**Product brief: CNC router for engraving stone**

**Who and why**
- Monument and worktop shops need a three-axis machine that engraves and shapes granite and marble under running water.
- Dealers install and service it. It must arrive whole and use spares that the trade stocks.

**Volume**
- 120 a year.

**Work**
- Tool travel 1300 × 2500 × 400 mm.
- Stone up to 1500 kg, standing on at least 1 m of the table's length, up to 300 mm high.
- Spindle 5.5 kW, 24,000 rpm, for ER25 collets; tools up to 2 kg.
- Rapid speed 30 m/min across the table, 12 m/min vertically.
- Engraved lines repeat within 0.1 mm.
- Work can be clamped anywhere along the table.
- The user can make the table surface flat again on site.

**Size and handling**
- Passes an ISO container door, 2286 wide × 2261 mm high, without dismantling.
- At most 4.6 m long, control station apart.
- At most 1800 kg in all.
- Slabs come in over one end, no higher than 650 mm.

**Site**
- Supply 3 × 380 V, 32 A; shop air at 6 bar.
- Pumps for cutting water and coolant stand apart; the machine catches and drains the water.
- Spray and abrasive slurry all day. The guides of the two long axes must be shielded from both.

**Safety**
- Electrical equipment to EN 60204-1.
- A stop control on each side of the machine and at the control station.
- The tool must not drop when power or air fails.
- An axis that overruns at full speed must stop without damage.

**Our shop**
- A general machine builder's shop: turning, milling, grinding, sawing, sheet metal, welding and painting. Outside suppliers offer castings, forgings, extrusions, mouldings, plating, motion parts and electrics.

**Design reasoning**

**What the stone asks for**

- Cutting force: the spindle reaches full power at 18,000 rpm, so its torque is 5500 / (2π × 300) = 2.9 N m. On a 20 mm tool that is 290 N.
- Moving mass, estimated: slide with spindle 43 kg, saddle 54 kg, gantry 294 kg, tool 2 kg; together 393 kg. I plan for 1 m/s².
- Table: 1500 kg is 14.7 kN. A block 1 m long can put about half of that on one cross member.

**Decisions**

1. **The stone stands still.** A moving table needs its own 2.5 m plus 2.5 m of travel, over 5 m against the 4.6 m allowed, and it would accelerate 1500 kg. A moving gantry needs 4.12 m.

2. **A welded bed, ground afterwards.** Two side beams of 120 × 140 × 8 tube stand on three box portals with six levelling feet. Seven bearers of 60 × 100 × 5 tube carry the table. Welding distorts, so the rail and rack seats are 12 mm flats, ground to 11 mm in one set-up after stress relief. Each rail is pushed against a row of pins in its seat.

3. **Racks for the long axes.** A 40 mm ball screw 2.8 m long whips at about 700 rpm; with a 20 mm lead that is 14 m/min, under half the target. A rack has no such limit. The Y pinions run under their racks, outside the side beams.

4. **A 5:1 belt between motor and pinion.** A 750 W servo gives 2.4 N m. Directly on the 47.75 mm pinion that is about 100 N, less than the cut. Through 18 and 90 teeth it is 2.4 × 5 / 0.0239 × 0.94 = 470 N, 1400 N at peak. One motor turn moves 30 mm, so 30 m/min needs 1000 rpm. The pinion overhangs two 6004 bearings; at peak the nearer one carries 1400 × 61/39 = 2.2 kN from the drive force, and roughly 3 kN with tooth separation and belt pull, against a static rating of about 5 kN. All three reducers are alike, which saves spares.

5. **One Y drive on each side.** A single drive at one edge would turn the gantry with about 680 N × 0.88 m = 600 N m, on carriages only 260 mm apart. Two drives give 940 N for 290 N of cutting and 393 N of acceleration. With the head at one end, that side needs about 490 N, just over its rating, but only while speeding up. X needs 290 + 99 = 389 N of its 470 N, before friction.

6. **A closed beam on box columns.** The beam is 250 × 150 × 8 tube. Under the 99 kg head it sags about 0.01 mm over 1750 mm. A 290 N cut at the table, 616 mm below its middle, twists it by another 0.01 mm at the tool. The height spreads the two X rails 180 mm apart. Dowels in the right column's cap hold the beam square; the left column settles on its rail before it is tightened.

7. **Z rails on the slide, carriages on the saddle.** Rails on the saddle would need about 690 mm of it: 400 mm of travel, 202 mm between carriages and 84 mm of carriage. Carriages there need only 330 mm pedestals, and their oil lines don't move with Z. As built, the saddle ends 5 mm below the beam, 486 mm above the table. A 25 × 5 ball screw gives 2.4 × 2π / 0.005 × 0.9 = 2700 N. It needs about 775 N without air: 440 N of weight, 290 N of cutting and 45 N of acceleration. 12 m/min is 2400 rpm.

8. **Air carries the slide, a brake holds it.** A 32 mm cylinder with a 12 mm rod lifts 691 mm² × 0.6 MPa = 415 N of the 440 N. If air fails, the motor holds the whole weight; if power fails, its spring brake does.

9. **Stops that spare the guides.** Steel strikers meet the stops 20 mm beyond the X and Y travel. The gantry carries 393 × 0.5² / 2 = 49 J, and the turning motors and pulleys add an estimated 5 J at most. With the head at one end, one side takes about 30 J and its share of the rest. That is more than the 30 J of a polyurethane buffer 40 mm across, and a wider one would foul the carriage. So each Y stop is a hydraulic shock absorber for 80 J, enough for the whole gantry; over its 25 mm stroke it pushes with about 54 / 0.025 = 2.2 kN. X has the polyurethane buffers.

10. **Water below, guides under cover.** A 2 mm stainless tray catches the water, with a floor drain and an overflow. Bellows cover the X and Y guides; the Y ones fold partly into boxes at the bed's ends. Closed rivet nuts, sealed under wide heads, keep the table's 70 fixings from leaking.

11. **A table that can be skimmed.** Four PVC lanes, 20 mm thick, lie between five T-slot extrusions. Their screws are sunk 5 mm, level with the slots' ridges, so the spindle can cut the lanes flat wherever it reaches. The lanes run on beyond the tool's travel, about 280 mm at the near end, 50 mm at the far end and 30 mm at each side, and stone lying there would rest on what can't be skimmed. These margins are therefore cut 5 mm lower before the lanes are fitted, level with the ridges, and a 25 mm ramp leads up from them where slabs come in. Metal lanes would be slower to skim and could mark polished stone.

12. **Controls on their own castors.** The cabinet stands clear of the gantry. Its floor runs on 147 mm behind the back wall, which widens the castors' base. Power and signals travel unbroken through separate floor conduits to sealed glands, so there is no live connector where they enter the bed. Three cable chains follow the axes, each with an earth wire. A stop brakes the drives at once and cuts their supply after 3 s.

**Making, at 120 a year**

- Frame: sawn tube and cut plate, welded, ground where guides sit, painted.
- Covers and cabinet: 1.5 to 3 mm sheet, cut, folded and powder coated; the louvred drive covers are punched on a turret press.
- Head plates, blocks and spindle clamps: milled aluminium, to keep the moving mass down.
- Shafts and bearing cartridges: turned C45; the shafts' bearing seats are ground.
- Table slots: one extruded section, sawn and drilled.
- Lanes: PVC sheet, sawn; their margins are milled in several settings.
- Bought: size 25 guides, racks, ball screw, servos, belts, spindle, cylinder, bellows, chains, lubricator and electrics.

**Assembly and service**

1. Weld, relieve, grind, drill and paint the bed; level it.
2. Fit tray, slots, lanes and rollers.
3. Fit Y rails and racks, then columns, reducers and beam.
4. Line up the Z axis on the bench, where the saddle's back can be reached; bolt it to the X carriages.
5. Fit spindle, chains, oil lines, bellows and covers.
6. Connect the cabinet, test the stops, skim the lanes.

One pump oils all twelve carriages and the ball nut; the racks are greased by hand. A hatch opens the X drive without disturbing its cables.

**Check against the brief**

- Travel 1300 × 2500 × 400 mm: met. The collet nut stops 40 mm above the table, so a tool must project that far to reach it; both water hoses, of which the left is drawn about 100 mm below the nut, must be bent up there.
- Stone 1500 kg: met for strength. Half the load on one bearer gives about 40 MPa, against S235's yield of 235 MPa, but up to 0.8 mm of sag, and the slots and lanes can sag a further few tenths between bearers.
- Height 300 mm: met; at the top the water nozzles hang about 340 mm above the table.
- Spindle and ER25: met. Above 18,000 rpm torque falls, to 2.2 N m at 24,000.
- Tools of 2 kg: met in the drive sums. The speed that the spindle's bearings allow with one isn't shown; its maker must state it.
- Speeds: met by motor speed, 1000 and 2400 rpm of the 3000 at which 750 W give 2.4 N m. Each Y motor's half of the gantry has an estimated 30 times its rotor's inertia, so we tune the loops soft.
- Repeat within 0.1 mm: to be tested, once the play of rack and belt and the lag of the soft loops are worked out. If the lag is too large, the Y motors need heavier rotors or a larger reduction; if the play is, the pinions must be preloaded against their racks.
- Clamping: met; the slots run the table's whole length.
- Renewable surface: met; stone rests only on what the spindle can skim, and there are 5 mm to skim before the lanes are level with the slots' ridges.
- Container door: met; 2250 mm wide over the louvres, about 2030 mm high with the slide up.
- Length: met, 4.12 m.
- Mass: met on an estimate of 1550 kg.
- Trade spares: met for guides, racks, belts, bearings, servos and spindle. The bellows are made to size, and the ball screw's ends are machined to order. We supply dealers with both, finished, to keep in stock. The cylinder's 440 mm stroke isn't standard; when lengthened for the Z buffers, it must become 500 mm, which is.
- Loading height: met, 583 mm over the rollers. Their strength under a 1500 kg slab has still to be worked out.
- Supply: met on an estimate; 9 kW / (√3 × 380 V) = 14 A at unity power factor, or 23 A at an inverter's 0.6. The cylinder is sized for the 6 bar air.
- Water caught and drained: to be tested for splash and drain flow; the tray lies under the tool's whole travel. No water pump is aboard; hoses join at four unions.
- Shielded guides: met for X and Y against spray from above and from the side; the X bellows are open below and the Y ones leave a 7 mm slit beside the tray's wall, so splash off the stone is to be tested. The Z guides and screw are uncovered and rely on their wipers and oil; they need a cover unless their life in slurry is proved.
- EN 60204-1: to be tested. The collet is earthed only through the spindle's bearings; if that path measures too high, the shaft must get an earthing brush.
- Stop controls: met; one on each drive cover, one on the cabinet and one on the pendant.
- No drop: met by brake and cylinder, to be proved on test. Without air the brake must hold 440 × 0.005 / 2π = 0.35 N m; its rating has to be confirmed.
- Overrun: with the drives off, met for X, at 99 × 0.5² / 2 = 12 J into a 30 J buffer. For Y, 49 + 5 = 54 J meet absorbers of 80 J each, to be tested. Missed for Z: the slide brings only 1 J, but screw, coupling and rotor, turning at 2400 rpm, bring about 12 J more, and its small rubber buffers take a few joules at most. They must give way to buffers rated for 20 J, since the 13 J rests on estimated inertias, and then be tested. Below the travel the nut has only 12 mm before its screws strike the lower bearing block, so screw, rails and cylinder must be lengthened to make room. The home switches meet a dog at each end of X and Y and a flag at the top of Z, but they only tell the controller. Overtravel switches at both ends of every axis must cut the drives' torque ahead of the stops; their wiring, and the way to drive an axis back off them, have to be worked out. The model still has the small Z buffers and the shorter Z screw, rails and cylinder, and it lacks the overtravel switches.

Two risks in making remain: bed, beam and columns must be straightened to within the grinding allowance first, and the shop must confirm that its grinder takes a 3.53 m bed, 120 times a year.

design.py (build123d, millimetres) builds the pieces and their assembly, and ends with product, the parts list, where each made piece names the folder of its shop programs. Part 1 of 6:

FILE: design.py
"""Stone router 1325: a three-axis moving-gantry router with a water tray, 1300 x 2500 x 400."""

import math
from functools import cache

from build123d import *


X, Y, Z = Vector(1, 0, 0), Vector(0, 1, 0), Vector(0, 0, 1)
BOTH = (-1, 1)
SIDES = (Rot(0, 0, 0), Rot(0, 0, 180))  # the left half of the machine is the right half turned round
PITCH = {3: 0.5, 4: 0.7, 5: 0.8, 6: 1, 8: 1.25, 10: 1.5, 12: 1.75, 20: 2.5}
CLEAR = {3: 3.4, 4: 4.5, 5: 5.5, 6: 6.6, 8: 9, 10: 11, 12: 13.5}
SPOT = {6: 11, 8: 14}  # counterbores for ISO 4762 heads
COVER_T = 1.5
CLINCH_HOLE = 5.4  # for a self-clinching nut M4
STEEL, SHEET, GALVANISED, C45, STAINLESS = "mild steel S235", "steel DC01", "galvanised steel DX51D", "steel C45", "stainless steel 304"
ALU, ALU_SHEET, EXTRUSION = "aluminium 6061-T6", "aluminium 5052-H32", "aluminium 6063-T6"


def row(count, pitch, centre=0):
    return [centre + (i - (count - 1) / 2) * pitch for i in range(count)]


def ring(count, d, z=0, start=45):
    return [(d / 2 * math.cos(a := math.radians(start + 360 * i / count)), d / 2 * math.sin(a), z) for i in range(count)]


def lifted(points, by):
    return [Vector(p) + by for p in points]


def walk(start, pitch, headings):
    """The pins of a cable chain: one link along each heading."""
    pins = [Vector(*start)]
    for heading in headings:
        pins.append(pins[-1] + X.rotate(Axis.Z, heading) * pitch)
    return pins


def eased(corners, radius):
    """A line with its corners rounded: the place and heading at its two ends and at both ends of each bend."""
    points = [Vector(p) for p in corners]
    ways = [(b - a).normalized() for a, b in zip(points, points[1:])]
    stations = [(points[0], ways[0])]
    for p, a, b in zip(points[1:], ways, ways[1:]):
        lead = radius * math.tan(math.radians(a.get_angle(b)) / 2)
        stations += [(p - a * lead, a), (p + b * lead, b)]
    return [*stations, (points[-1], ways[-1])]


# ---- Travel, and where the axes stand
X_TRAVEL, Y_TRAVEL, Z_TRAVEL = 1300, 2500, 400
GANTRY_Y, HEAD_X, Z_TO_TOP = 275, -65, 205

# ---- Bed
DECK, BED_END, BED_INNER = 495, 1765, 735  # top, half length and half inside width of the welded bed
SIDE_W, SIDE_H, SIDE_WALL = 120, 140, 8
SIDE_X, SIDE_OUT, SIDE_LOW = BED_INNER + SIDE_W / 2, BED_INNER + SIDE_W, DECK - SIDE_H
END_W, END_WALL = 80, 8
PORTAL_YS, PORTAL_W, PORTAL_T, PORTAL_LOW = row(3, 1400), 180, 8, 88
PORTAL_GAP = PORTAL_W - 2 * PORTAL_T
LEG_IN, LEG_OUT, LEG_KNEE, LEG_TOP, LEG_NECK = 680, 866, 195, 815, 297
WEB_T, WEB_X, FOOT_T = 6, 800, 20
FOOT_W, LEVEL_X, PAD_D, PAD_H, PAD_FLOOR = LEG_OUT - LEG_IN - 2 * WEB_T, 828, 55, 24, 18
PAD_SOCKET = 20.5  # takes the levelling screw's tip
TIE_W, TIE_H, TIE_WALL, TIE_Z = 100, 80, 4, 132
BEARER_W, BEARER_H, BEARER_WALL = 60, 100, 5

# ---- Tray and table
TRAY_T, TRAY_HALF, TRAY_H, TRAY_SEAM = 2, 732, 76, 615  # three lengths, for the laser's table
DRAIN_D, DRAIN_WALL, DRAIN_L, DRAIN_X, DRAIN_Z = 40, 2, 75, 335, 44
DRAIN_Y = -1590  # the floor drain, which empties the tray; the spigot in the wall is the overflow
TABLE_Y, TABLE_L, LANE_PITCH, LANE_T, LANE_W = 225, 2830, 348, 20, 323
LANE_SUNK, SINK_BORE, SINK_D = 5, 16, 13.6  # the screws' heads lie level with the T-slots' ridges, so that the spindle can skim the lanes
LANE_RAMP = 25  # leads slabs up from the far margin, which is cut down to the ridges
BEARER_YS = row(7, 450, TABLE_Y)
SLOT_XS, LANE_XS = row(5, LANE_PITCH), row(4, LANE_PITCH)
SLOT_W, SLOT_FLANGE, SLOT_RIDGE, SLOT_H, SLOT_SCREW = 64, 10, 24, 25, 24
SLOT_THROAT, SLOT_ROOM, SLOT_LIP = 10, 17, 4  # T-slot 10, for M8 T-bolts
RIVET_NUT_D, RIVET_NUT_HEAD = 9, 1.5  # sealed and closed, so that no screw lets water through the tray
RIVET_NUT_FLANGE, TRAY_HOLE, EDGE_SCREW = 18, 12, 19  # the wide head seals a hole that the welded tray may miss by 1.5
SLOT_Z = DECK + TRAY_T + RIVET_NUT_HEAD
LANE_Z = SLOT_Z + SLOT_FLANGE
TABLE_XS = [x + s * (EDGE_SCREW if s * x == SLOT_XS[-1] else SLOT_SCREW) for x in SLOT_XS for s in BOTH]
APRON_W, APRON_T, APRON_GAP, APRON_LIP = 1400, 3, 6, 28  # a slab slides down it from the rollers to the table
ROLLER_XS, ROLLER_D, ROLLER_W, ROLLER_OUT, ROLLER_UP = row(4, 250), 70, 60, 47, 53
ROLLER_BORE, ROLLER_EDGE, AXLE_D, AXLE_WALL = 15.5, 5, 15, 2  # play for nylon that swells
FORK_T, FORK_W, FORK_HOLES = 4, 70, [(0, 0, -25), (0, 0, -60)]

# ---- Guides: size 25 profile rail and narrow carriage
RAIL_W, RAIL_H, RAIL_PITCH, RAIL_SEAT = 23, 22, 60, 13
CAR_W, CAR_L, CAR_H, CAR_THREAD = 48, 84, 40, 8
CAR_HOLES = [(a * 17.5, b * 17.5) for a in BOTH for b in BOTH]
Y_RAIL_L, X_RAIL_L, Z_RAIL_L = 2940, 1740, 720  # X and Y have room to brake beyond their switches
SEAT_T, RAIL_SEAT_W, RACK_SEAT_W, SEAT_END = 11, 40, 30, 10  # 12 flat, ground in line after welding
DATUM_D, DATUM_L, DATUM_UP, DATUM_FIT, DATUM_EVERY = 5, 12, 4, 4.98, 8  # pins that a rail is pushed against, beside every eighth screw
Y_RAIL_X, Y_CARS, X_CARS = 775, 130, 127
BUFFER_D, BUFFER_L, BUFFER_UP, OVERRUN = 40, 40, 24, 20  # each takes 30 J; an axis meets them this far beyond its travel
ABSORBER_D, ABSORBER_BACK, ABSORBER_STROKE, ABSORBER_CAP, ABSORBER_NUT_H = 25, 100, 25, 10, 8  # on Y; each takes 80 J and reaches as far as a buffer
STOP_W, STOP_T, STOP_H, STRIKER_W, STRIKER_L = 40, 30, 45, 40, 60
STRIKER_HOLES = [(0, y, 0) for y in row(2, 32, -STRIKER_L / 2)]
DOG_L, DOG_W, DOG_H, DOG_T, DOG_LIP, DOG_X = 87, 56, 27, 2, 14, 892  # a dog covers its switch until the stops are pressed right in
DOG_HOLES = [(-77, 0, 0), (-59, 0, 0)]
X_DOG_FOOT, X_DOG_W, X_DOG_HOLES = 45, 24, [(-35, 0, 0), (-17, 0, 0)]
SENSOR_L, SENSOR_GAP, SENSOR_LEAD = 60, 2, 3  # a switch trips this far before its dog's edge

# ---- Racks: module 1.5, helix 19.53, pinion of 30 teeth
RACK_W, RACK_LINE, RACK_PITCH, RACK_HOLE, RACK_SEAT = 20, 18.5, 125, 8, 13
Y_RACK_L, X_RACK_L, Y_RACK_Z, X_RACK_Y = 2750, 1500, 476, 37
PINION_D, PINION_W, PINION_TURN = 47.75, 22, 150
MESH = RACK_LINE - RACK_HOLE + PINION_D / 2  # from the rack's screws to the pinion's axis

# ---- Belt reducer, three alike: z runs from the hanger's face toward the motor
BELT_C, BELT_Z, BELT_W, BELT_T = 127, 28, 20, 2  # HTD 550-5M-20
SMALL_TEETH, LARGE_TEETH, BELT_PITCH, BELT_LINE, PULLEY_W = 18, 90, 5, 0.57, 22
SMALL_R, LARGE_R = (n * BELT_PITCH / math.tau - BELT_LINE for n in (SMALL_TEETH, LARGE_TEETH))
PLATE_T, PLATE_X, PLATE_HALF, POST_H, POST_D = 12, (-85, 200), 63, 32, 14
MOTOR_Z = 2 * PLATE_T + POST_H
PLATE_BOLTS = [(x, s * 45, 0) for x in (-70, 187) for s in BOTH]
POSTS = [(BELT_C + a * 28, b * 52, 0) for a in BOTH for b in BOTH]
BEARING_ID, BEARING_OD, BEARING_W, BEARING_ZS = 20, 42, 12, (-48, -9)  # 6004-2RS
JOURNAL_D, BEARING_SEAT = BEARING_ID + 0.01, BEARING_OD - 0.02  # k5 and N7
CARTRIDGE_D, CARTRIDGE_L, FLANGE_D, FLANGE_T, LIP_D, CARTRIDGE_WAY = 50, 51, 72, 8, 34, 82
FLANGE_HOLES = ring(4, 61)
HUB_D, COLLAR_D, PINION_Z, HUB_Z, HUB_L = 16, 25, -75, 15, 26
KEY_W, KEY_L, KEY_DEEP = 5, 16, 3  # DIN 6885 A 5 x 5 x 16
KEY_ZS = (PINION_Z + PINION_W / 2, HUB_Z + HUB_L / 2)
WASHER_T, GRUB_Z, SHIM_T = 2, 46, 0.3

# ---- Servo, 80 frame: pilot 70, holes on a 90 circle, shaft 19
MOTOR_W, MOTOR_PILOT, MOTOR_SHAFT, MOTOR_STUB, MOTOR_FLANGE = 80, 70, 19, 35, 10
MOTOR_L, BRAKE_MOTOR_L, MOTOR_KEY_W, MOTOR_KEY_FLOOR = 100, 132, 6, 6
MOTOR_HOLES = ring(4, 90)

# ---- Column: its zero is under the middle of the tube, on the carriages
COLUMN_X, COLUMN_Z = 875, DECK + SEAT_T + CAR_H
COLUMN_W, COLUMN_D, COLUMN_WALL, COLUMN_TOP = 140, 150, 8, 444
SHOE_T, SHOE_IN, SHOE_HALF, SHOE_WASHER_T = 20, -135, 180, 3
SHOE_GROOVE, SHOE_SEAT = 5, (Y_RAIL_X - COLUMN_X - CAR_W / 2, -30)  # its floor is ground after welding; the carriages lie against its inner wall
Y_STRIKER = (-53, 170)
Y_STRIKERS = [Pos(Y_STRIKER[0], s * Y_STRIKER[1], 0) * side for s, side in zip((1, -1), SIDES)]
SHOE_HOLES = [(Y_RAIL_X - COLUMN_X + a, s * Y_CARS + b, 0) for s in BOTH for a, b in CAR_HOLES]
RIB_X, RIB_W, CHEEK_T, BACK_T = 13, 90, 6, 4
RIB_LINE = [(SHOE_HALF, SHOE_T), (SHOE_HALF, 136), (80, 412)]
GUSSET_W, GUSSET_LINE = 100, [(-74, 340), (-145, 438)]
CAP_X, CAP_HALF, CAP_T, PAD_T = (-213, 103), 80, 18.5, 11.5  # cap and pad are ground after welding
CAP_BOLTS = [(x, s * 45, 0) for x in (-185, 87) for s in BOTH]
CAP_DOWELS = [(x, 0, 0) for x, y, z in CAP_BOLTS[::2]]
DOWEL_L, DOWEL_TIGHT, DOWEL_FREE = 28, 7.98, 8.02  # dowels of 8
HANGER_X, HANGER_T, HANGER_HALF, HANGER_H, Y_PINION, Y_SENSOR_Z = 67, 11.5, 165, 200, 57, -34  # 12 plate; the reducer's seat is ground square to the groove after welding
ARM_HOLES = [(HANGER_X - HANGER_T / 2, y, -HANGER_H) for y in row(3, 60, -90)]
CABLE_WAY, COLUMN_WAY_Z, COLUMN_BOARD_Z, OIL_WAY = 25, 48, 99, (-45, 0, 0)
OIL_TEE, OIL_TEE_DROP, OIL_TEE_ARM = (Y_RAIL_X - COLUMN_X, 0, 0), 8, 14
Y_REDUCER = Location(Plane((HANGER_X, Y_PINION, Y_RACK_Z - MESH - COLUMN_Z), x_dir=-Y, z_dir=X))

# ---- Y covers, in the column's coordinates
Y_PLEATS, X_PLEATS, CLOTH, CUFF = (76, 23), (62, 18), 2, 10  # folds, and the width of a fold's flank
END_FLANGE, FRAME_PLAY = 3, 0.5  # a bellows ends in stiff flanges, and a frame inside each cuff clamps them
Y_BELLOWS = [(47, -186), (47, -20), (5, 22), (-136, 22)]
FRAME_T, FRAME_INNER = 4, [(-2, 0), (25, -27)]
FRAME_TAPS, FRAME_HOLES = [(-44, 0, 10), (-130.5, 0, -26), (36, 0, -66), (36, 0, -150)], [(-105, 0, 10), (-15, 0, 10)]
FRAME_Y = SHOE_HALF + COVER_T
COVER_GAP, COVER_SEAL_T, COVER_SEAL_H = 4, 6, 10  # a sponge strip shuts the gap between the cover and the column
DRIVE_COVER = [(245, -181), (245, 105), (217, 133), (RIB_X + RIB_W / 2 + COVER_GAP, 133)]
PROBE_AT, PROBE_D, PROBE_MAGNET = (120, 140, DRIVE_COVER[-1][1]), 38, (25, 4)  # where the loose tool sensor is parked
COVER_SCREW, COVER_BUTTON = (1, 0, 98), (190, 0, 133)
DRIVE_FLOOR, DRIVE_FLOOR_T = [(245, -182), (HANGER_X, -182), (HANGER_X, -199.5)], 2
DRIVE_FLOOR_HOLES, SEAL_AT, SEAL_SLOT = [(HANGER_X, y, -193) for y in row(3, 120)], (185, 78, -182), (116, 14)
SEAL_YS = row(9, 12, SEAL_AT[1])
LOUVRE_L, LOUVRE_W, LOUVRE_H = 70, 12, 5
LOUVRES = [(DRIVE_COVER[0][0], s * 80, z) for s in BOTH for z in row(5, 20, -72)]
CORNER, CORNER_L, CORNER_EAR = [(50, -184), (50, -18), (5, 27), (-140, 27), (-140, -184)], 295, 36
CORNER_HOLES = [(-158, 0, -70), (-158, 0, -172)]
REST_HOLES, REST_T, REST_Z = [(CORNER[-1][0], y, -56) for y in row(2, 190, CORNER_L / 2)], 4, -2
LEDGE_W, LEDGE_LOW, LEDGE_LIP, LEDGE_BACK = 70, 357, 17, 38
LEDGE_HOLES, LEDGE_SLOT = [(0, y, 29) for y in row(4, 540)], 7.5  # slots take up the pitch error between ledge and bed
FRAME_LOW = LEDGE_LOW + LEDGE_LIP + 4 - COLUMN_Z  # frames and flanges end above the ledge's lip, so that only the cloth runs in it

# ---- Beam: its zero is the middle of its underside
BEAM_Z = COLUMN_Z + COLUMN_TOP + CAP_T + PAD_T
BEAM_HALF, BEAM_D, BEAM_H, BEAM_WALL, BEAM_END_T, END_CAP_T = 1006, 150, 250, 8, 8, 10
BEAM_END, BEAM_BACK = BEAM_HALF + BEAM_END_T, -BEAM_D / 2
X_RAIL_ZS = (35, 215)
END_CAP = [(-79, -17), (149, -17), (149, 307), (114, 342), (-79, 342)]
END_CAP_HOLES = [(0, s * 45, z) for s in BOTH for z in (30, 205)]
X_BELLOWS = [(144, -15), (144, 305), (109, 340), (BEAM_BACK + 2, 340), (BEAM_BACK + 2, 253)]
X_FRAME_INNER = [(-54, 321), (101, 321), (127, 295)]
X_FRAME_TAPS = [(0, 134.5, 45), (0, 47, 330), (0, -62, 290)]
X_FRAME_HOLES = [(0, 134.5, 5), (0, 134.5, 215), (0, 20, 330), (0, -62, 272)]
STRIP_Z, STRIP_HOLES = (177, 256), [(x, BEAM_BACK, 192) for x in row(5, 485)]
SHELF_X, SHELF_W, SHELF_Z, SHELF_H, SHELF_T = (-BEAM_END, 754), 102, 20, 28, 2
SHELF_HOLES = [(x, BEAM_BACK, 37) for x in row(4, 540, -130)]
PUMP_AT, PUMP_HOLES = (900, BEAM_BACK, 142), [(s * 52, 0, 20) for s in BOTH]
ACCESS_AT, ACCESS_W, ACCESS_H, ACCESS_HOLES = (-6, BEAM_BACK, 96), 186, 74, [(a * 84, 0, b * 26) for a in BOTH for b in BOTH]
MANIFOLD_AT, MANIFOLD_HOLES, OIL_HOLE = (768, BEAM_BACK, 163), [(s * 27, 0, 0) for s in BOTH], (768, BEAM_BACK, 105)
OIL_PORTS, OIL_INLET = [(x, -8, -24) for x in row(5, 12)], (-44, -8, 7)
BEAM_VENTS = [(-690, BEAM_BACK, 135)]  # plugged after welding
X_DOG_Y, X_SENSOR_X, X_STOP_Z = -39, 143, sum(X_RAIL_ZS) / 2

# ---- Head: its zero is the middle of the saddle's lower front edge
SADDLE_T, SADDLE_HALF, SADDLE_H, SADDLE_DROP = 20, 159, 543, 5
HEAD_Y = BEAM_D / 2 + SEAT_T + CAR_H + SADDLE_T
SADDLE_CARS = [(s * X_CARS, z + SADDLE_DROP) for z in X_RAIL_ZS for s in BOTH]
SADDLE_CAR_HOLES = [(x + a, 0, z + b) for x, z in SADDLE_CARS for a, b in CAR_HOLES]
X_STRIKERS = [Location(Plane((s * SADDLE_HALF, -SADDLE_T, X_STOP_Z + SADDLE_DROP), x_dir=Z * s, z_dir=Y)) for s in BOTH]
SHELF_TOP, MOTOR_SHELF_T, MOTOR_SHELF_BACK = BEAM_H + SADDLE_DROP + SEAT_T + 1 - PINION_Z, 15, BEAM_BACK - HEAD_Y
SHELF_MID = SHELF_TOP - MOTOR_SHELF_T / 2
MOTOR_SHELF_HOLES = [(x, 0, SHELF_MID) for x in (-120, -20, 20, 120)]
X_REDUCER = Pos(45, X_RACK_Y - MESH - HEAD_Y, SHELF_TOP) * Rot(0, 0, 180)
X_SENSOR = (X_SENSOR_X, X_DOG_Y - HEAD_Y, BEAM_H + SADDLE_DROP + DOG_H + SENSOR_GAP)
SADDLE_CHEEK_T = 4
CHEEK_OUT = SADDLE_HALF + SADDLE_CHEEK_T
CHEEK_EDGE_HOLES = [(0, -SADDLE_T / 2, z) for z in (85, 165, 275)]
CHEEK_SHELF_HOLES = [(0, y, SHELF_MID) for y in (-60, -160)]
BOX_HOLES = [(0, -253, 273), (0, -170, 378), (0, -30, 378)]
BOX_BACK, BOX_LOW, BOX_TOP, BOX_STEP = -361, 262, 545, 348
BOX_FAN, BOX_WINDOW = (0, -268, 408), ((-314, -232), (488, 538))
HATCH, HATCH_LAP = ((-324, -76), (402, 526)), 12  # in the right wall
HATCH_HOLES = [(0, y + s * HATCH_LAP, z) for s, y in zip(BOTH, HATCH[0]) for z in (410, 518)]
WINDOW_R, TRIM_T, TRIM_LIP = 8, 1.5, 3
Z_RAIL_X, PEDESTAL_Z, PEDESTAL_W, PEDESTAL_L, PEDESTAL_SUNK = 65, 227, 50, 330, 7
Z_CAR_ZS = row(2, 202, PEDESTAL_Z)
PEDESTAL_HOLES, PEDESTAL_DOWELS = [(0, 0, z) for z in row(4, 100)], [(0, 0, z) for z in row(2, 250)]
SHOULDER_W, SHOULDER_H = 4, 5  # the carriages lie against it
SCREW_Y, SCREW_D, SCREW_LEAD = 45, 25, 5  # ball screw 25 x 5
BLOCK_HALF, BLOCK_FOOT, BLOCK_TOWER, BLOCK_FRONT, BLOCK_BOLT, BLOCK_BUFFER, Z_BUFFER_D = 54, 30, 31, 86, 45, 78, 15
LOWER_H, LOWER_SEAT, UPPER_Z, UPPER_H = 20, 5, 505, 40
FLOAT_SEAT, FLOAT_GAP = BEARING_OD + 0.02, 1  # G7: the lower 6004 slides in its block, clear of the floor, as screw and saddle warm
THRUST_OD, THRUST_W, THRUST_LIP, RETAINER_T = 47, 14, 38, 5  # 7204 B-2RS, sealed and greased for life, paired back to back
THRUST_TOP = UPPER_Z + UPPER_H + 0.2  # the rings stand proud, so that the retainer clamps them
THRUST_Z, THRUST_SEAT, LOCK_NUT_H = THRUST_TOP - 2 * THRUST_W, THRUST_OD - 0.02, 10
LOWER_BOLTS = [(s * BLOCK_BOLT, 0, LOWER_H / 2) for s in BOTH]
UPPER_BOLTS = [(s * BLOCK_BOLT, 0, z) for s in BOTH for z in (8, 28)]
BLOCK_DOWEL, DOWEL_SLOT = (0, 0, LOWER_H / 2), 12  # one dowel under each bearing; in the saddle, the lower dowel of a pair stands in a slot
RETAINER_HOLES = [(a * 23, b * 23, 0) for a in BOTH for b in BOTH]
COUPLING_Z, COUPLING_L, COUPLING_D, SCREW_END_D = 585, 60, 48, 17
UPRIGHT_X, UPRIGHT_T, UPRIGHT_W, UPRIGHT_Z, TOP_Z, TOP_T = 82.5, 15, 60, 480, 635, 15
UPRIGHT_HOLES, UPRIGHT_TOP_YS, UPRIGHT_MANIFOLD_Z = [(0, 0, 18), (0, 0, 48)], (15, 45), 105
HOOD_HALF, HOOD_D, HOOD_Z, HOOD_NOTCH, HOOD_HOLES = 90, 140, (600, 857), 18, [(0, y, TOP_Z + TOP_T / 2) for y in (4.5, 30)]
UNDER_HOOD = HOOD_Z[0] - 9  # the oil lines pass clear under its edge
Z_SENSOR, Z_LEADS, SADDLE_WINDOW, HEAD_BOARD = (0, 15, 478), (-62, 0, 470), (-127, 0, 378), (90, -SADDLE_T, 420)
AIR_WAY, BACK_MANIFOLD_AT, SHELF_OIL_WAY = (149, 0, 400), (0, -SADDLE_T, 130), (-78, -33, SHELF_TOP)
LIFT_AT, LIFT_W, LIFT_T, LIFT_CAP, LIFT_SPIGOT = (120, 36, 273), 45, 5, 26, 18
LIFT_STROKE, LIFT_DEAD, ROD_D, ROD_OUT, ROD_THREAD = 440, 94, 12, 26, 22  # ISO 15552 cylinder, bore 32; its stroke outlasts both buffers
LIFT_L = LIFT_DEAD + LIFT_STROKE
ROD_L, PISTON_L = ROD_OUT + LIFT_L - LIFT_CAP, LIFT_DEAD - 2 * LIFT_CAP
LIFT_HOLES = [(a * 16.25, b * 16.25, 0) for a in BOTH for b in BOTH]
LIFT_BRACKET_HOLES = [(0, -LIFT_AT[1], z) for z in (-26, -44)]

# ---- Slide: its zero is the middle of its lower edge, level with the rails' seats
SLIDE_Y, SLIDE_Z, SLIDE_HALF, SLIDE_T = PEDESTAL_W + CAR_H, -137, 80, 23
SLIDE_RIDGE = 2  # stands between the rails, which lie against its sides
NUT_Z, NUT_BLOCK_H, NUT_BLOCK_HALF, NUT_BLOCK_BACK, NUT_D = 380, 32, 35, -71, 40
NUT_Y = SCREW_Y - SLIDE_Y
NUT_HOLES = [p for i, p in enumerate(ring(8, 51, start=0)) if i % 4 != 2]  # DIN 69051 flange
NUT_BLOCK_HOLES = [(s * 24, 0, z) for s in BOTH for z in row(2, 16, NUT_BLOCK_H / 2)]
FLAG_HOLES = [(s * 28, NUT_BLOCK_BACK, NUT_BLOCK_H / 2) for s in BOTH]  # the Z switch sees a steel flag on the block
NUT_OIL_WAY = (-14, 0, NUT_Z - 5)
SPINDLE_D, SPINDLE_Y, SPINDLE_TIP, SPINDLE_L = 125, 101, -114, 365
NOSE_D, NOSE_Z, COLLET_D, COLLET_L, COLLET_FRONT, COLLET_TAPER = 30, 9, 26, 34, 5, 8  # ER25, DIN 6499
CLAMP_H, CLAMP_R, CLAMP_ZS, CLAMP_LUG, CLAMP_REACH, SLIT = 60, 76, (12, 107), 20, 99, 3
CLAMP_HOLES = [(s * 42, SLIDE_T - SPINDLE_Y, z) for s in BOTH for z in row(2, 30, CLAMP_H / 2)]
PINCH_HOLES = [(CLAMP_LUG, 87, z) for z in row(2, 30, CLAMP_H / 2)]
VALVE, VALVE_SCREW, VALVE_BALL_Z, VALVE_BALL_D = (55, 77), (44, 53), -16, 12
HANDLE_Z, HANDLE_OUT, HANDLE_SLOT = 10, 28, 8  # the valves' handles stand out of the guard's front corners
GUARD = [(81.5, 6), (81.5, 184), (51.5, 214), (-51.5, 214), (-81.5, 184), (-81.5, 6)]
GUARD_WINDOW = ((40, 160), (345, 445))  # for the cables
GUARD_H, GUARD_HOLES = 480, [(0, 15, z) for z in row(3, 180, 240)]
LIFT_ARM_Z, LIFT_ARM_H = 112, 44
LIFT_ARM_HOLES = [(0, 13, z) for z in row(2, 18, 18)]  # between two of the rail's screws
Z_BRACKET_Z, Z_BRACKET_H, Z_BRACKET_T = 490, 40, 3
Z_BRACKET_HOLES = [(-SLIDE_HALF, 13, z) for z in row(2, 26, Z_BRACKET_H / 2)]

# ---- Cable chains: height, width, pins; conduit
LINK_T, TONGUE_IN, TONGUE_HOLE = 1.2, 15, 22
CHAIN_TRAY_X, CHAIN_TRAY_W, CHAIN_TRAY_Y, CHAIN_TRAY_Z, CHAIN_TRAY_H, TRAY_ARM_YS = 932, 105, (-1850, -200), 132, 25, (-1200, -500)
ARM_T, ARM_W, ANGLE_T = 5, 40, 4
Y_CHAIN = (45, 92, walk((-385, CHAIN_TRAY_Z + SHELF_T + 22.5), 62, [180] * 10 + [157.5, 112.5, 67.5, 22.5] + [0] * 14))
X_CHAIN_Y, X_CHAIN_TOP = BEAM_BACK - SHELF_W / 2 - 1, BOX_TOP - SADDLE_DROP
X_LOOP = walk((653, SHELF_Z + SHELF_T + 30), 72, [180] * 21 + [128, 85, 40, 27, 28, 30, 31, 33, 34, 35])
X_CLIMB = math.degrees(math.asin((X_CHAIN_TOP - 30 - X_LOOP[-1].Y) / 72))
X_CHAIN = (60, 86, X_LOOP + walk(X_LOOP[-1], 72, [X_CLIMB, 0])[1:])
Z_CHAIN_X = -129
Z_CHAIN = (35, 66, walk((17.5, 410), 50, [90] * 8 + [72, 36, 0, -36, -72] + [-90] * 9))
Z_BRACKET_Y = Z_CHAIN[2][-1].X - Z_CHAIN[0] / 2 - SLIDE_Y
X_BRACKET_X, X_BRACKET_HALF, X_BRACKET_T = (-292, -120), 45, 3
X_BRACKET_HOLES = [(-140, X_CHAIN_Y - HEAD_Y + s * 25, BOX_TOP) for s in BOTH]
X_BRACKET_LIP = (X_CHAIN_Y - HEAD_Y - X_BRACKET_HALF - X_BRACKET_T, -200, BOX_TOP + 27)  # its face, its end and its top
KEEPER_LOW, KEEPER_HOLES = BOX_TOP - 7, [(x, X_BRACKET_LIP[0], z) for x in (-285, -233) for z in (557, 566)]
CONDUIT_D, CONDUIT_BORE, CONDUIT_EAR = 42, 37, 36
FITTING_H, FITTING_L = 28, 24
CONDUIT_Z, CONDUIT_BEND = SHELF_Z + SHELF_T + FITTING_H, 250
CONDUIT = [(690, X_CHAIN_Y, CONDUIT_Z), (835, X_CHAIN_Y, CONDUIT_Z), (1005, -212, -110), (1068, -225, -335), (1040, -225, -520), (1040, -225, -610)]
CONDUIT_WALL = CONDUIT[-1][1] + FITTING_H  # the face of the chain arm that carries the conduit's lower end
CONNECTOR_Y, CONNECTOR_T, CONNECTOR_H, CONNECTOR_WING = -225, 3, 132, 100
GLANDS, GLAND_D, GLAND_BORE, GLAND_IN, GLAND_OUT = [(-14, 0, z) for z in (36, 96)], 32, 27, 14, 36  # M32, for the power and the signal conduit
WATER_UNIONS, AIR_UNION, UNION_IN, UNION_OUT = [(x, 0, z) for z in (48, 84) for x in (46, 82)], (64, 0, 116), 20, 12
WATER_D, WATER_THREAD, AIR_D, AIR_THREAD = 8, 16, 6, 14  # tubes by their outside, and their unions' fine threads
BED_EARTH = (0, -30, 0)

# ---- Junction board, panel parts and fans
BOARD_L, BOARD_W, BOARD_T, BOARD_GAP = 90, 50, 1.6, 8
BOARD_HOLES = [(a * 40, b * 20, 0) for a in BOTH for b in BOTH]
BOARD_PLUGS = {"trunk": (0, 14), "switch 1": (-25, -14), "switch 2": (-3, -14), "24 V": (22, -14)}
PANEL_HOLE, PANEL_NUT_H, ISOLATOR_PLATE_T = 22.5, 6, 6
FAN_T, GRILLE_T = 25, 6
EARTH_WASHER_T, LUG_T, LUG_BARREL = 0.6, 0.8, (10, 0, 11)
FAN_HOLES = {size: [(a * gap / 2, b * gap / 2, 0) for a in BOTH for b in BOTH] for size, gap in ((80, 71.5), (120, 105))}

# ---- Cabinet: its zero is on the floor under the middle of the door's face
CABINET = Pos(1410, -1341, 0) * Rot(0, 0, -18)
CAB_HALF, CAB_T, CAB_FRONT, CAB_BACK, CAB_LOW, CAB_LEDGE, CAB_TOP = 257, 2, 20, 268, 70, 820, 950
CAB_IN, FLOOR_T = CAB_HALF - CAB_T, 3
CAB_LINE = [(CAB_BACK, CAB_LOW), (CAB_BACK, CAB_TOP), (175, CAB_TOP), (134, CAB_LEDGE), (CAB_FRONT, CAB_LEDGE), (CAB_FRONT, 800)]
CONSOLE = Location(Plane((0, (CAB_LINE[2][0] + CAB_LINE[3][0]) / 2, (CAB_TOP + CAB_LEDGE) / 2), x_dir=X, z_dir=(0, CAB_LEDGE - CAB_TOP, CAB_LINE[2][0] - CAB_LINE[3][0])))
START_X, STOP_X, SELECTOR_X, KEYPAD_X, ISOLATOR_X = -176, -86, 10, 93, 185
CAB_FAN, CAB_INLET = (0, 218, 882), (139, CAB_BACK, 862)
CAB_SOCKETS, SOCKET_WAY, SOCKET_H = [(-175, CAB_BACK, z) for z in (125, 185)], (112, 35), 110  # one for power, one for signals
SOCKET_HOLES = [(a * 65, b * 16, 0) for a in BOTH for b in BOTH]  # heavy-duty housing, size 24B
FILTER_W, FILTER_WAY, FILTER_HOLES = 204, 177, [(a * 95, b * 95, 0) for a in BOTH for b in BOTH]
CAB_INTAKE, CAB_OUTLET = (CAB_HALF, 144, 190), (-90, CAB_BACK, 838)  # a filter fan blows in low and keeps dust out
CAB_TAIL, CAB_TAIL_LIP, CAB_GUSSET = 415, 16, (90, 200)  # the floor runs on behind, on gussets, so that the cabinet can't tip
INLET_D, INLET_DEEP, INLET_HOLES = 48, 30, [(a * 30, b * 30, 0) for a in BOTH for b in BOTH]  # IEC 60309, 32 A
CORD_WAY, CAB_EARTH, DOOR_EARTH = (-112, 48, CAB_LOW + FLOOR_T), (-140, 110, CAB_LOW + FLOOR_T), (-170, COVER_T, 300)
TRANSFORMER_AT, TRANSFORMER_HOLES, TRANSFORMER_FOOT = (30, 148, CAB_LOW + FLOOR_T), [(a * 120, b * 72, 0) for a in BOTH for b in BOTH], 3
TRANSFORMER_TERMINALS = [[(x, 78, 120) for x in row(3, 13, middle)] for middle in (12, 68)]
JAMB_W, DOOR_D, HINGE_ZS, HINGE_OUT = 25, 19, (150, 742), 5
GASKET_X, GASKET_Z, GASKET_W = 250, (78, 815), 15
HINGE_Y = (DOOR_D + CAB_FRONT) / 2
HINGE_HOLES = [(HINGE_OUT, 10, s * 10) for s in BOTH]
MAGNET_D, MAGNET_T, MAGNET_Z = 36, 5, 50
LOCK_AT, PENDANT_AT = (185, 0, 445), Pos(-178, 0, 678) * Rot(0, 14, 0)
CASTORS = [(s * 212, y, CAB_LOW) for s in BOTH for y in (52, 380)]
CASTOR_HOLES = [(a * 19, b * 19, 0) for a in BOTH for b in BOTH]
BACKPLATE_Y, BACKPLATE_HALF, BACKPLATE_Z = 250, 225, (215, 796)
BACKPLATE_HOLES = [(s * 214, 0, z) for s in BOTH for z in (228, 783)]
DEVICES = {  # width, height, depth, and where each stands on the backplate
    "Servo drive": (55, 160, 150, [(x, 700) for x in row(4, 65, -75)]),
    "Controller": (115, 175, 35, [(112, 692)]),
    "Power supply": (40, 125, 110, [(196, 680)]),
    "Braking resistor": (165, 40, 20, [(-138, 565)]),
    "Inverter": (150, 250, 170, [(-140, 385)]),
    "Safety relay": (45, 100, 115, [(-30, 515)]),
    "Mains filter": (70, 110, 60, [(38, 515)]),
    "Residual current breaker": (72, 85, 70, [(118, 515)]),
    "Breaker": (54, 80, 70, [(190, 515)]),
    "Contactor": (55, 85, 95, [(x, 380) for x in row(2, 59, 4)]),
    "Drive breaker": (54, 80, 70, [(92, 380)]),
    "Servo breaker": (54, 80, 70, [(150, 380)]),
    "Control breaker": (36, 80, 70, [(199, 380)]),
    "Brake relay": (27, 70, 70, [(-42, 270)]),
    "Terminal strip": (220, 40, 40, [(88, 270)]),
}
DEVICE_EAR = 7

# ---- Where the links stand
COLUMNS = [Pos(0, GANTRY_Y, 0) * side * Pos(COLUMN_X, 0, COLUMN_Z) for side in SIDES]
BEAM = Pos(0, GANTRY_Y, BEAM_Z)
SADDLE_ON_BEAM = Pos(0, HEAD_Y, -SADDLE_DROP)
HEAD = BEAM * Pos(HEAD_X, 0, 0) * SADDLE_ON_BEAM
SLIDE = HEAD * Pos(0, SLIDE_Y, SLIDE_Z)
REDUCERS = [*(column * Y_REDUCER for column in COLUMNS), HEAD * X_REDUCER]


# ======== Features that many pieces share; each works on the BuildPart that is open
def facing(at, way, x=None):
    """A place whose z axis points along way."""
    return Location(Plane(Vector(at), x_dir=x, z_dir=way))


def moved(place, points):
    return [(place * Pos(Vector(p))).position for p in points]


# The earth screws of the moving links, each in its own piece's coordinates
COLUMN_EARTH, BEAM_EARTH = facing((COLUMN_W / 2, 45, 60), X, -Z), facing((690, BEAM_BACK, 100), -Y, -X)
SADDLE_EARTHS, SLIDE_EARTH = [facing((-20, -SADDLE_T, 410), -Y, Z), facing((-148, 0, 310), Y, Z)], facing((-45, SLIDE_T, 440), Y, -Z)


def block(x, y, z, mode=Mode.ADD):
    with Locations((sum(x) / 2, sum(y) / 2, sum(z) / 2)):
        Box(abs(x[1] - x[0]), abs(y[1] - y[0]), abs(z[1] - z[0]), mode=mode)


def about(size, centre=0):
    return (centre - size / 2, centre + size / 2)


def prism(sketch, axis, span, mode=Mode.ADD):
    """Extrudes a sketch along an axis; it is drawn in (y, z), (x, z) or (x, y)."""
    low, high = sorted(span)
    plane, way = {"x": (Plane.YZ.offset(low), X), "y": (Plane.XZ.offset(-low), Y), "z": (Plane.XY.offset(low), Z)}[axis]
    extrude(plane * sketch, amount=high - low, dir=way, mode=mode)


def pegs(points, way, d, length, mode=Mode.ADD):
    with Locations(*[facing(p, way) for p in points]):
        Cylinder(d / 2, length, align=(Align.CENTER, Align.CENTER, Align.MIN), mode=mode)


def holes(points, way, d, depth):
    pegs(points, way, d, depth, Mode.SUBTRACT)


def cones(points, way, d, end_d, length, mode=Mode.SUBTRACT):
    with Locations(*[facing(p, way) for p in points]):
        Cone(d / 2, end_d / 2, length, align=(Align.CENTER, Align.CENTER, Align.MIN), mode=mode)


def lead_in(point, way, d):
    cones([point], way, d + 1, d, 0.5)


def blind_taps(points, way, d, depth):
    """Tapped to depth, with the tap drill two pitches deeper and its point."""
    core, drilled = round(d - PITCH[d] + 0.01, 1), depth + 2 * PITCH[d]
    holes(points, way, d, depth)
    holes(points, way, core, drilled)
    cones(lifted(points, way * drilled), way, core, 0, 0.3 * core)


def blind_dowel(point, way):
    """Reamed 1 deeper than half a dowel, with the drill 1 deeper again and its point."""
    core, reamed = round(DOWEL_TIGHT - 0.2, 1), DOWEL_L / 2 + 1
    holes([point], way, DOWEL_TIGHT, reamed)
    holes([point], way, core, reamed + 1)
    cones(lifted([point], way * (reamed + 1)), way, core, 0, 0.3 * core)


def counterbores(points, way, d, sunk, depth):
    holes(points, way, CLEAR[d], depth)
    holes(points, way, SPOT[d], sunk)


def countersinks(points, way, sunk, depth):
    """For ISO 10642 M6, with its head sunk below the face, in the point of a drilled bore."""
    rim = sunk - 0.3 * (SINK_BORE - SINK_D)
    holes(points, way, CLEAR[6], depth)
    holes(points, way, SINK_BORE, rim)
    cones(lifted(points, way * rim), way, SINK_BORE, SINK_D, sunk - rim)
    cones(lifted(points, way * sunk), way, SINK_D, CLEAR[6], (SINK_D - CLEAR[6]) / 2)


def outline(points, radius=0):
    with BuildSketch() as sketch:
        Polygon(*[Vector(p) for p in points], align=None)
        if radius:
            fillet(sketch.vertices(), radius)
    return sketch.sketch


def rounded(u, v, radius):
    with BuildSketch() as sketch, Locations((sum(u) / 2, sum(v) / 2)):
        RectangleRounded(abs(u[1] - u[0]), abs(v[1] - v[0]), radius)
    return sketch.sketch


def mirrored(half):
    return [*half, *[(-u, v) for u, v in reversed(half)]]


def tube(u, v, wall):
    """A cold-formed hollow section, EN 10219."""
    with BuildSketch() as sketch, Locations((sum(u) / 2, sum(v) / 2)):
        RectangleRounded(u[1] - u[0], v[1] - v[0], 2 * wall)
        RectangleRounded(u[1] - u[0] - 2 * wall, v[1] - v[0] - 2 * wall, wall, mode=Mode.SUBTRACT)
    return sketch.sketch


def inset(line, by):
    """An open line moved to its left."""
    points = [Vector(p) for p in line]
    lefts = [Z.cross(b - a).normalized() for a, b in zip(points, points[1:])]
    return [p + (a + b) * (by / (1 + a.dot(b))) for p, a, b in zip(points, [lefts[0], *lefts], [*lefts, lefts[-1]])]


def fold(line, t):
    """Sheet folded along a line, with the metal to its left and an inside radius of one thickness."""
    outer, inner = inset(line, 0), inset(line, t)
    with BuildSketch() as sketch:
        Polygon(*outer, *reversed(inner), align=None)
        for a, p, b, q in zip(outer, outer[1:], outer[2:], inner[1:]):
            left = (p - a).cross(b - p).Z > 0
            for corner, radius in ((p, 2 * t if left else t), (q, t if left else 2 * t)):
                fillet(sketch.vertices().sort_by_distance(corner)[0], radius)
    return sketch.sketch


def turned(profile, mode=Mode.ADD):
    """Revolves (diameter, z) points about z."""
    revolve(Plane.XZ * outline([(d / 2, z) for d, z in profile]), Axis.Z, mode=mode)


def hexagon(flats):
    with BuildSketch() as sketch:
        RegularPolygon(flats / 2, 6, major_radius=False)
    return sketch.sketch


def slots(points, length, width, angle=0):
    with BuildSketch() as sketch, Locations(*[(p[0], p[1]) for p in points]):
        SlotOverall(length, width, rotation=angle)
    return sketch.sketch


def plate(x, y, z):
    with BuildPart() as part:
        block(x, y, z)
    return part.part


# ======== Bed
LEDGE_YS = row(2, BED_END)
Y_DOGS = [Pos(DOG_X, s * (Y_TRAVEL / 2 + SENSOR_LEAD + DOG_W / 2), DECK) for s in BOTH]
SIDE_BEAM = Pos(SIDE_X, 0, DECK)


def make_side_beam():
    with BuildPart() as part:
        prism(tube(about(SIDE_W), (-SIDE_H, 0), SIDE_WALL), "y", (-BED_END, BED_END))
        holes([p for y in LEDGE_YS for p in lifted(LEDGE_HOLES, Vector(SIDE_W / 2, y, LEDGE_LOW - DECK))], -X, 5, SIDE_WALL)
        holes([p for dog in Y_DOGS for p in moved(SIDE_BEAM.inverse() * dog, DOG_HOLES)], -Z, 5, SIDE_WALL)
    return part.part


def make_end_beam(rollers=False):
    """Its zero is the top edge of its outer face."""
    with BuildPart() as part:
        prism(tube((-END_W, 0), (-SIDE_H, 0), END_WALL), "x", (-BED_INNER, BED_INNER))
        holes([(s * (COLUMN_X + x), 0, COLUMN_Z + z - DECK) for s in BOTH for x, y, z in CORNER_HOLES], -Y, 5, END_WALL)
        if rollers:
            holes([p for x in ROLLER_XS for p in lifted(FORK_HOLES, X * x)], -Y, 8, END_WALL)
    return part.part


def make_near_end_beam():
    return make_end_beam()


def make_far_end_beam():
    return make_end_beam(rollers=True)


def make_portal_plate():
    half = [(LEG_IN, PORTAL_LOW), (LEG_IN, 0), (LEG_OUT, 0), (LEG_OUT, LEG_KNEE), (LEG_TOP, LEG_NECK), (LEG_TOP, SIDE_LOW)]
    with BuildPart() as part:
        prism(outline(mirrored(half)), "y", about(PORTAL_T))
    return part.part


def make_portal_strip():
    return plate(about(2 * (WEB_X - WEB_T)), about(PORTAL_GAP), (0, WEB_T))


def make_leg_web():
    return plate((-WEB_T, 0), about(PORTAL_GAP), (0, SIDE_LOW - PORTAL_LOW))


def make_foot_skirt():
    return plate(about(WEB_T), about(PORTAL_GAP), (0, PORTAL_LOW))


def make_foot_plate():
    with BuildPart() as part:
        block(about(FOOT_W), about(PORTAL_GAP), (-FOOT_T, 0))
        holes([(LEVEL_X - (LEG_IN + LEG_OUT) / 2, 0, 0)], -Z, 20, FOOT_T)
    return part.part


def make_levelling_pad():
    with BuildPart() as part:
        turned([(0, 0), (PAD_D, 0), (PAD_D, PAD_H - 4), (PAD_D - 8, PAD_H), (PAD_SOCKET, PAD_H), (PAD_SOCKET, PAD_FLOOR), (0, PAD_FLOOR)])
    return part.part


def make_tie():
    with BuildPart() as part:
        prism(tube(about(TIE_W), about(TIE_H), TIE_WALL), "y", about(PORTAL_YS[1] - PORTAL_YS[0] - PORTAL_W))
        holes([(0, 0, -TIE_H / 2)], Z, 7, TIE_WALL)  # vent for welding
    return part.part


def make_bearer():
    with BuildPart() as part:
        prism(tube(about(BEARER_W), (-BEARER_H, 0), BEARER_WALL), "x", (-BED_INNER, BED_INNER))
        holes([(x, 0, 0) for x in TABLE_XS], -Z, RIVET_NUT_D + 0.1, BEARER_WALL)
    return part.part


def rail_holes(length, z=0):
    return [(0, y, z) for y in row(length // RAIL_PITCH, RAIL_PITCH)]


def rack_holes(length, z=0):
    return [(0, y, z) for y in row(length // RACK_PITCH, RACK_PITCH)]


def datum_pins(length):
    return [(-(RAIL_W + DATUM_D) / 2, y, 0) for y in row((length // RAIL_PITCH - 1) // DATUM_EVERY + 1, DATUM_EVERY * RAIL_PITCH)]


def rail_seat(length):
    """The weldment is straightened and stress-relieved; then its seats are finished in one set-up, by grinding, as it is too long for the mill"""
    with BuildPart() as part:
        block(about(RAIL_SEAT_W), about(length + 2 * SEAT_END), (-SEAT_T, 0))
        holes(rail_holes(length), -Z, 6, SEAT_T)
        holes(datum_pins(length), -Z, DATUM_FIT, SEAT_T)
    return part.part


def rack_seat(length):
    with BuildPart() as part:
        block((-RACK_HOLE, RACK_SEAT_W - RACK_HOLE), about(length), (-SEAT_T, 0))
        holes(rack_holes(length), -Z, 6, SEAT_T)
    return part.part


def make_y_rail_seat():
    return rail_seat(Y_RAIL_L)


def make_x_rail_seat():
    return rail_seat(X_RAIL_L)


def make_y_rack_seat():
    return rack_seat(Y_RACK_L)


def make_x_rack_seat():
    return rack_seat(X_RACK_L)


# ======== Tray and table
def tray(start, end, wall=0):
    """The length of tray between two places along the bed; wall is the end that is folded up."""
    half, bend = (end - start) / 2, 2 * TRAY_T
    with BuildPart() as part:
        section = fold([(-TRAY_HALF, TRAY_H), (-TRAY_HALF, 0), (TRAY_HALF, 0), (TRAY_HALF, TRAY_H)], TRAY_T)
        prism(section, "y", (-half + bend * (wall < 0), half - bend * (wall > 0)))
        if wall:
            prism(fold([(0, 0), (wall * half, 0), (wall * half, TRAY_H)][::wall], TRAY_T), "x", about(2 * (TRAY_HALF - bend)))
            for s in BOTH:  # the side walls run on to the corners, which are welded
                block((s * TRAY_HALF, s * (TRAY_HALF - TRAY_T)), (0, wall * half), (bend + TRAY_T, TRAY_H))
            block(about(2 * (TRAY_HALF - TRAY_T - 0.5)), (wall * half, wall * (half - TRAY_T)), (bend + TRAY_T, TRAY_H))
        holes([(x, y - start - half, 0) for x in TABLE_XS for y in BEARER_YS if start < y < end], Z, TRAY_HOLE, TRAY_T)
        if wall < 0:
            holes([(DRAIN_X, -half, DRAIN_Z)], Y, DRAIN_D + 0.1, TRAY_T)
            holes([(DRAIN_X, DRAIN_Y - start - half, 0)], Z, DRAIN_D + 0.1, TRAY_T)
    return part.part


def make_near_tray():
    return tray(-BED_END, -TRAY_SEAM, -1)


def make_middle_tray():
    return tray(-TRAY_SEAM, TRAY_SEAM)


def make_far_tray():
    return tray(TRAY_SEAM, BED_END, 1)


def make_rivet_nut():
    """As set; its zero is on the tray's floor."""
    d, grip = RIVET_NUT_D, -TRAY_T - BEARER_WALL
    with BuildPart() as part:
        turned([(6.4, RIVET_NUT_HEAD), (RIVET_NUT_FLANGE, RIVET_NUT_HEAD), (RIVET_NUT_FLANGE, 0), (d, 0), (d, grip), (12.5, grip), (12.5, grip - 2), (d, grip - 2), (d, -23), (0, -23), (0, -21), (6, -21), (6, -10), (6.4, -10)])
    return part.part


def make_loading_apron():
    """Its zero is the foot of the tray's far wall. Water runs out under it at both sides."""
    rim, foot, table = TRAY_H, TABLE_Y + TABLE_L / 2 + APRON_GAP - BED_END + TRAY_T, LANE_Z + LANE_T - DECK - TRAY_T
    with BuildPart() as part:
        prism(fold([(0, rim - APRON_LIP), (0, rim), (foot, table), (foot, 0)], APRON_T), "x", about(APRON_W))
    return part.part


def make_drain_spigot():
    """Its zero is on the tray's outer face."""
    with BuildPart() as part:
        pegs([(0, 0, -TRAY_T)], Z, DRAIN_D, DRAIN_L + TRAY_T)
        holes([(0, 0, -TRAY_T)], Z, DRAIN_D - 2 * DRAIN_WALL, DRAIN_L + TRAY_T)
    return part.part


def make_hose_clip():
    with BuildPart() as part:
        pegs([(0, 0, 0)], Z, DRAIN_D + 3, 12)
        block((-10, 10), (DRAIN_D / 2 - 2, DRAIN_D / 2 + 10), (0, 12))
        pegs([(-18, DRAIN_D / 2 + 6, 6)], X, 6, 48)
        holes([(0, 0, 0)], Z, DRAIN_D, 12)
    return part.part

def slot_profile(outer):
    half = [(SLOT_W / 2, 0), (SLOT_W / 2, SLOT_FLANGE), (SLOT_RIDGE / 2, SLOT_FLANGE), (SLOT_RIDGE / 2, SLOT_H), (SLOT_THROAT / 2, SLOT_H),
            (SLOT_THROAT / 2, SLOT_H - SLOT_LIP), (SLOT_ROOM / 2, SLOT_H - SLOT_LIP), (SLOT_ROOM / 2, SLOT_FLANGE)]
    with BuildPart() as part:
        prism(outline(mirrored(half), 0.5), "y", about(TABLE_L))
        holes([(x, y - TABLE_Y, 0) for x in (-SLOT_SCREW, outer) for y in BEARER_YS], Z, CLEAR[6], SLOT_FLANGE)
    return part.part


def make_slot_profile():
    return slot_profile(SLOT_SCREW)


def make_edge_profile():
    """Its outer screws stand further in, where the rivet nuts' tool clears the tray's wall."""
    return slot_profile(EDGE_SCREW)


def lane_holes(z):
    return [(s * (LANE_PITCH / 2 - SLOT_SCREW), y - TABLE_Y, z) for s in BOTH for y in BEARER_YS]


def table_lane(hand=0):
    """Its margins, which the spindle can't skim, are cut down to the ridges; hand is the side on which an outer lane has one."""
    half, low = TABLE_L / 2, LANE_T - LANE_SUNK
    near, far = about(Y_TRAVEL, HEAD_Y + SLIDE_Y + SPINDLE_Y - TABLE_Y)
    with BuildPart() as part:
        prism(outline([(-half, 0), (half, 0), (half, low), (far, low), (far - LANE_RAMP, LANE_T), (near, LANE_T), (near, low), (-half, low)]), "x", about(LANE_W))
        if hand:
            block((hand * (X_TRAVEL / 2 - LANE_XS[-1]), hand * LANE_W / 2), about(TABLE_L), (low, LANE_T), Mode.SUBTRACT)
        countersinks(lane_holes(LANE_T), -Z, LANE_SUNK, LANE_T)
    return part.part


def make_table_lane():
    return table_lane()


def make_left_lane():
    return table_lane(-1)


def make_right_lane():
    return table_lane(1)


def make_tool_sensor():
    """A touch pad with a magnet in its foot; it is stood on the table or the work to measure a tool."""
    with BuildPart() as part:
        turned([(0, 0), (PROBE_D, 0), (PROBE_D, 34), (30, 38), (12, 38), (12, 42), (22, 42), (22, 48), (0, 48)])
        holes([(0, 0, 0)], Z, *PROBE_MAGNET)
    return part.part


def make_sensor_magnet():
    with BuildPart() as part:
        pegs([(0, 0, 0)], Z, *PROBE_MAGNET)
    return part.part


def make_roller_fork():
    half, reach = FORK_W / 2, ROLLER_OUT + 15
    with BuildPart() as part:
        prism(fold([(-half, reach), (-half, 0), (half, 0), (half, reach)], FORK_T), "z", (-75, ROLLER_UP + 15))
        holes(FORK_HOLES, Y, CLEAR[8], FORK_T)
        holes([(-half, ROLLER_OUT, ROLLER_UP)], X, 10.2, FORK_W)
    return part.part


def make_roller_axle():
    """The bolt clamps it between the fork's ears."""
    with BuildPart() as part:
        Cylinder(AXLE_D / 2, FORK_W - 2 * FORK_T)
        holes([(0, 0, -FORK_W / 2)], Z, AXLE_D - 2 * AXLE_WALL, FORK_W)
    return part.part


def make_loading_roller():
    bore, half, edge = ROLLER_BORE, ROLLER_W / 2, ROLLER_EDGE
    with BuildPart() as part:
        turned([(bore, -half), (ROLLER_D - 2 * edge, -half), (ROLLER_D, edge - half), (ROLLER_D, half - edge), (ROLLER_D - 2 * edge, half), (bore, half)])
    return part.part


# ======== Guides, racks, stops and switches
def rail_flank(play):
    half = RAIL_W / 2 + play
    return [(half, 8), (half - 3, 11), (half, 14), (half, RAIL_H + play)]


def rail(length):
    with BuildPart() as part:
        prism(outline(mirrored([(RAIL_W / 2, 0), *rail_flank(0)])), "y", about(length))
        counterbores(rail_holes(length, RAIL_H), -Z, 6, RAIL_H - RAIL_SEAT, RAIL_H)
    return part.part


def make_y_rail():
    return rail(Y_RAIL_L)


def make_x_rail():
    return rail(X_RAIL_L)


def make_z_rail():
    return rail(Z_RAIL_L)


def make_carriage():
    skirt, steel = 5.5, 58
    with BuildPart() as part:
        block(about(CAR_W), about(steel), (skirt, CAR_H))
        block(about(CAR_W - 1), about(CAR_L), (skirt, CAR_H - 1))  # end caps and wipers
        prism(outline(mirrored([(RAIL_W / 2 + 0.04, 0), *rail_flank(0.04)])), "y", about(CAR_L), Mode.SUBTRACT)
        holes([(x, y, CAR_H) for x, y in CAR_HOLES], -Z, 6, CAR_THREAD)
    return part.part


def rack(length):
    """Drawn to its pitch line, which faces +x."""
    with BuildPart() as part:
        block((-RACK_HOLE, RACK_LINE - RACK_HOLE - 0.2), about(length), (0, RACK_W))
        counterbores(rack_holes(length, RACK_W), -Z, 6, RACK_W - RACK_SEAT, RACK_W)
    return part.part


def make_y_rack():
    return rack(Y_RACK_L)


def make_x_rack():
    return rack(X_RACK_L)


def make_datum_pin():
    return dowel(DATUM_D, DATUM_L)


def make_stop_block():
    """Welded on at z = 0; its buffer faces -y."""
    with BuildPart() as part:
        block(about(STOP_W), (0, STOP_T), (0, STOP_H))
        blind_taps([(0, 0, BUFFER_UP)], Y, 8, 17)
    return part.part


def make_y_stop_block():
    """Welded on at z = 0; its shock absorber faces -y."""
    with BuildPart() as part:
        block(about(STOP_W), (0, STOP_T), (0, STOP_H))
        holes([(0, 0, BUFFER_UP)], Y, ABSORBER_D, STOP_T)
    return part.part


def make_striker():
    """Hangs from z = 0 and meets a buffer or shock absorber with its face at y = 0, so that the carriages' end caps take no blow."""
    with BuildPart() as part:
        block(about(STRIKER_W), (-STRIKER_L, 0), (-STRIKER_W, 0))
        blind_taps(STRIKER_HOLES, -Z, 8, 19)
    return part.part


def make_shock_absorber():
    """Its zero is on the stop block's face."""
    cap = BUFFER_L - ABSORBER_CAP
    front = cap - ABSORBER_STROKE
    with BuildPart() as part:
        turned([(0, -ABSORBER_BACK), (ABSORBER_D, -ABSORBER_BACK), (ABSORBER_D, front), (8, front), (8, cap), (20, cap), (20, BUFFER_L), (0, BUFFER_L)])
    return part.part


def make_absorber_nut():
    return nut(ABSORBER_D, 32, ABSORBER_NUT_H)


def make_end_buffer():
    with BuildPart() as part:
        turned([(0, -14), (8, -14), (8, 0), (BUFFER_D, 0), (BUFFER_D, BUFFER_L - 4), (BUFFER_D - 8, BUFFER_L), (0, BUFFER_L)])
    return part.part


def buffer(length):
    with BuildPart() as part:
        turned([(0, -8), (4, -8), (4, 0), (Z_BUFFER_D, 0), (Z_BUFFER_D, length - 2), (Z_BUFFER_D - 4, length), (0, length)])
    return part.part


def make_buffer():
    return buffer(15)


def make_long_buffer():
    """Meets the nut block before the nut's screws reach the lower block."""
    return buffer(20)


def make_switch_dog():
    with BuildPart() as part:
        prism(fold([(-DOG_L, 0), (0, 0), (0, DOG_H), (-DOG_LIP, DOG_H)], DOG_T), "y", about(DOG_W))
        holes(DOG_HOLES, Z, CLEAR[5], DOG_T)
    return part.part


def make_x_dog():
    with BuildPart() as part:
        prism(fold([(DOG_W, DOG_H), (0, DOG_H), (0, DOG_T), (-X_DOG_FOOT, DOG_T)], DOG_T), "y", about(X_DOG_W))
        holes(X_DOG_HOLES, Z, CLEAR[5], DOG_T)
    return part.part


def make_z_flag():
    with BuildPart() as part:
        block(about(2 * NUT_BLOCK_HALF - 4), (NUT_BLOCK_BACK - DOG_T, NUT_BLOCK_BACK), (0, NUT_BLOCK_H))
        holes(FLAG_HOLES, -Y, CLEAR[4], DOG_T)
    return part.part


def make_home_switch():
    """Its zero is the sensing face."""
    with BuildPart() as part:
        turned([(0, 0), (12, 0), (12, SENSOR_L), (8, SENSOR_L), (6, SENSOR_L + 8), (0, SENSOR_L + 8)])
    return part.part


# ======== Bellows and corner boxes
def bellows(line, axis, length, folds, flank):
    """Pleats along an axis from 0 to length, between two flanges; line is their outer crest."""
    step = (length - 2 * CUFF) / (2 * folds)
    pleat = math.sqrt(flank**2 - step**2)
    stations = [(END_FLANGE, 0), *[(CUFF + i * step, pleat * (i % 2)) for i in range(2 * folds + 1)], (length - END_FLANGE, 0)]
    loops = [[(p.X, at, p.Y) if axis == "y" else (at, p.X, p.Y) for p in [*inset(line, depth), *reversed(inset(line, depth + CLOTH))]] for at, depth in stations]
    panels = [(a[i - 1], a[i], b[i], b[i - 1]) for a, b in zip(loops, loops[1:]) for i in range(len(a))]
    with BuildPart() as part:
        add(Solid(Shell([Face(Wire.make_polygon(corners)) for corners in (loops[0], *panels, loops[-1])])), clean=False)
    return part.part
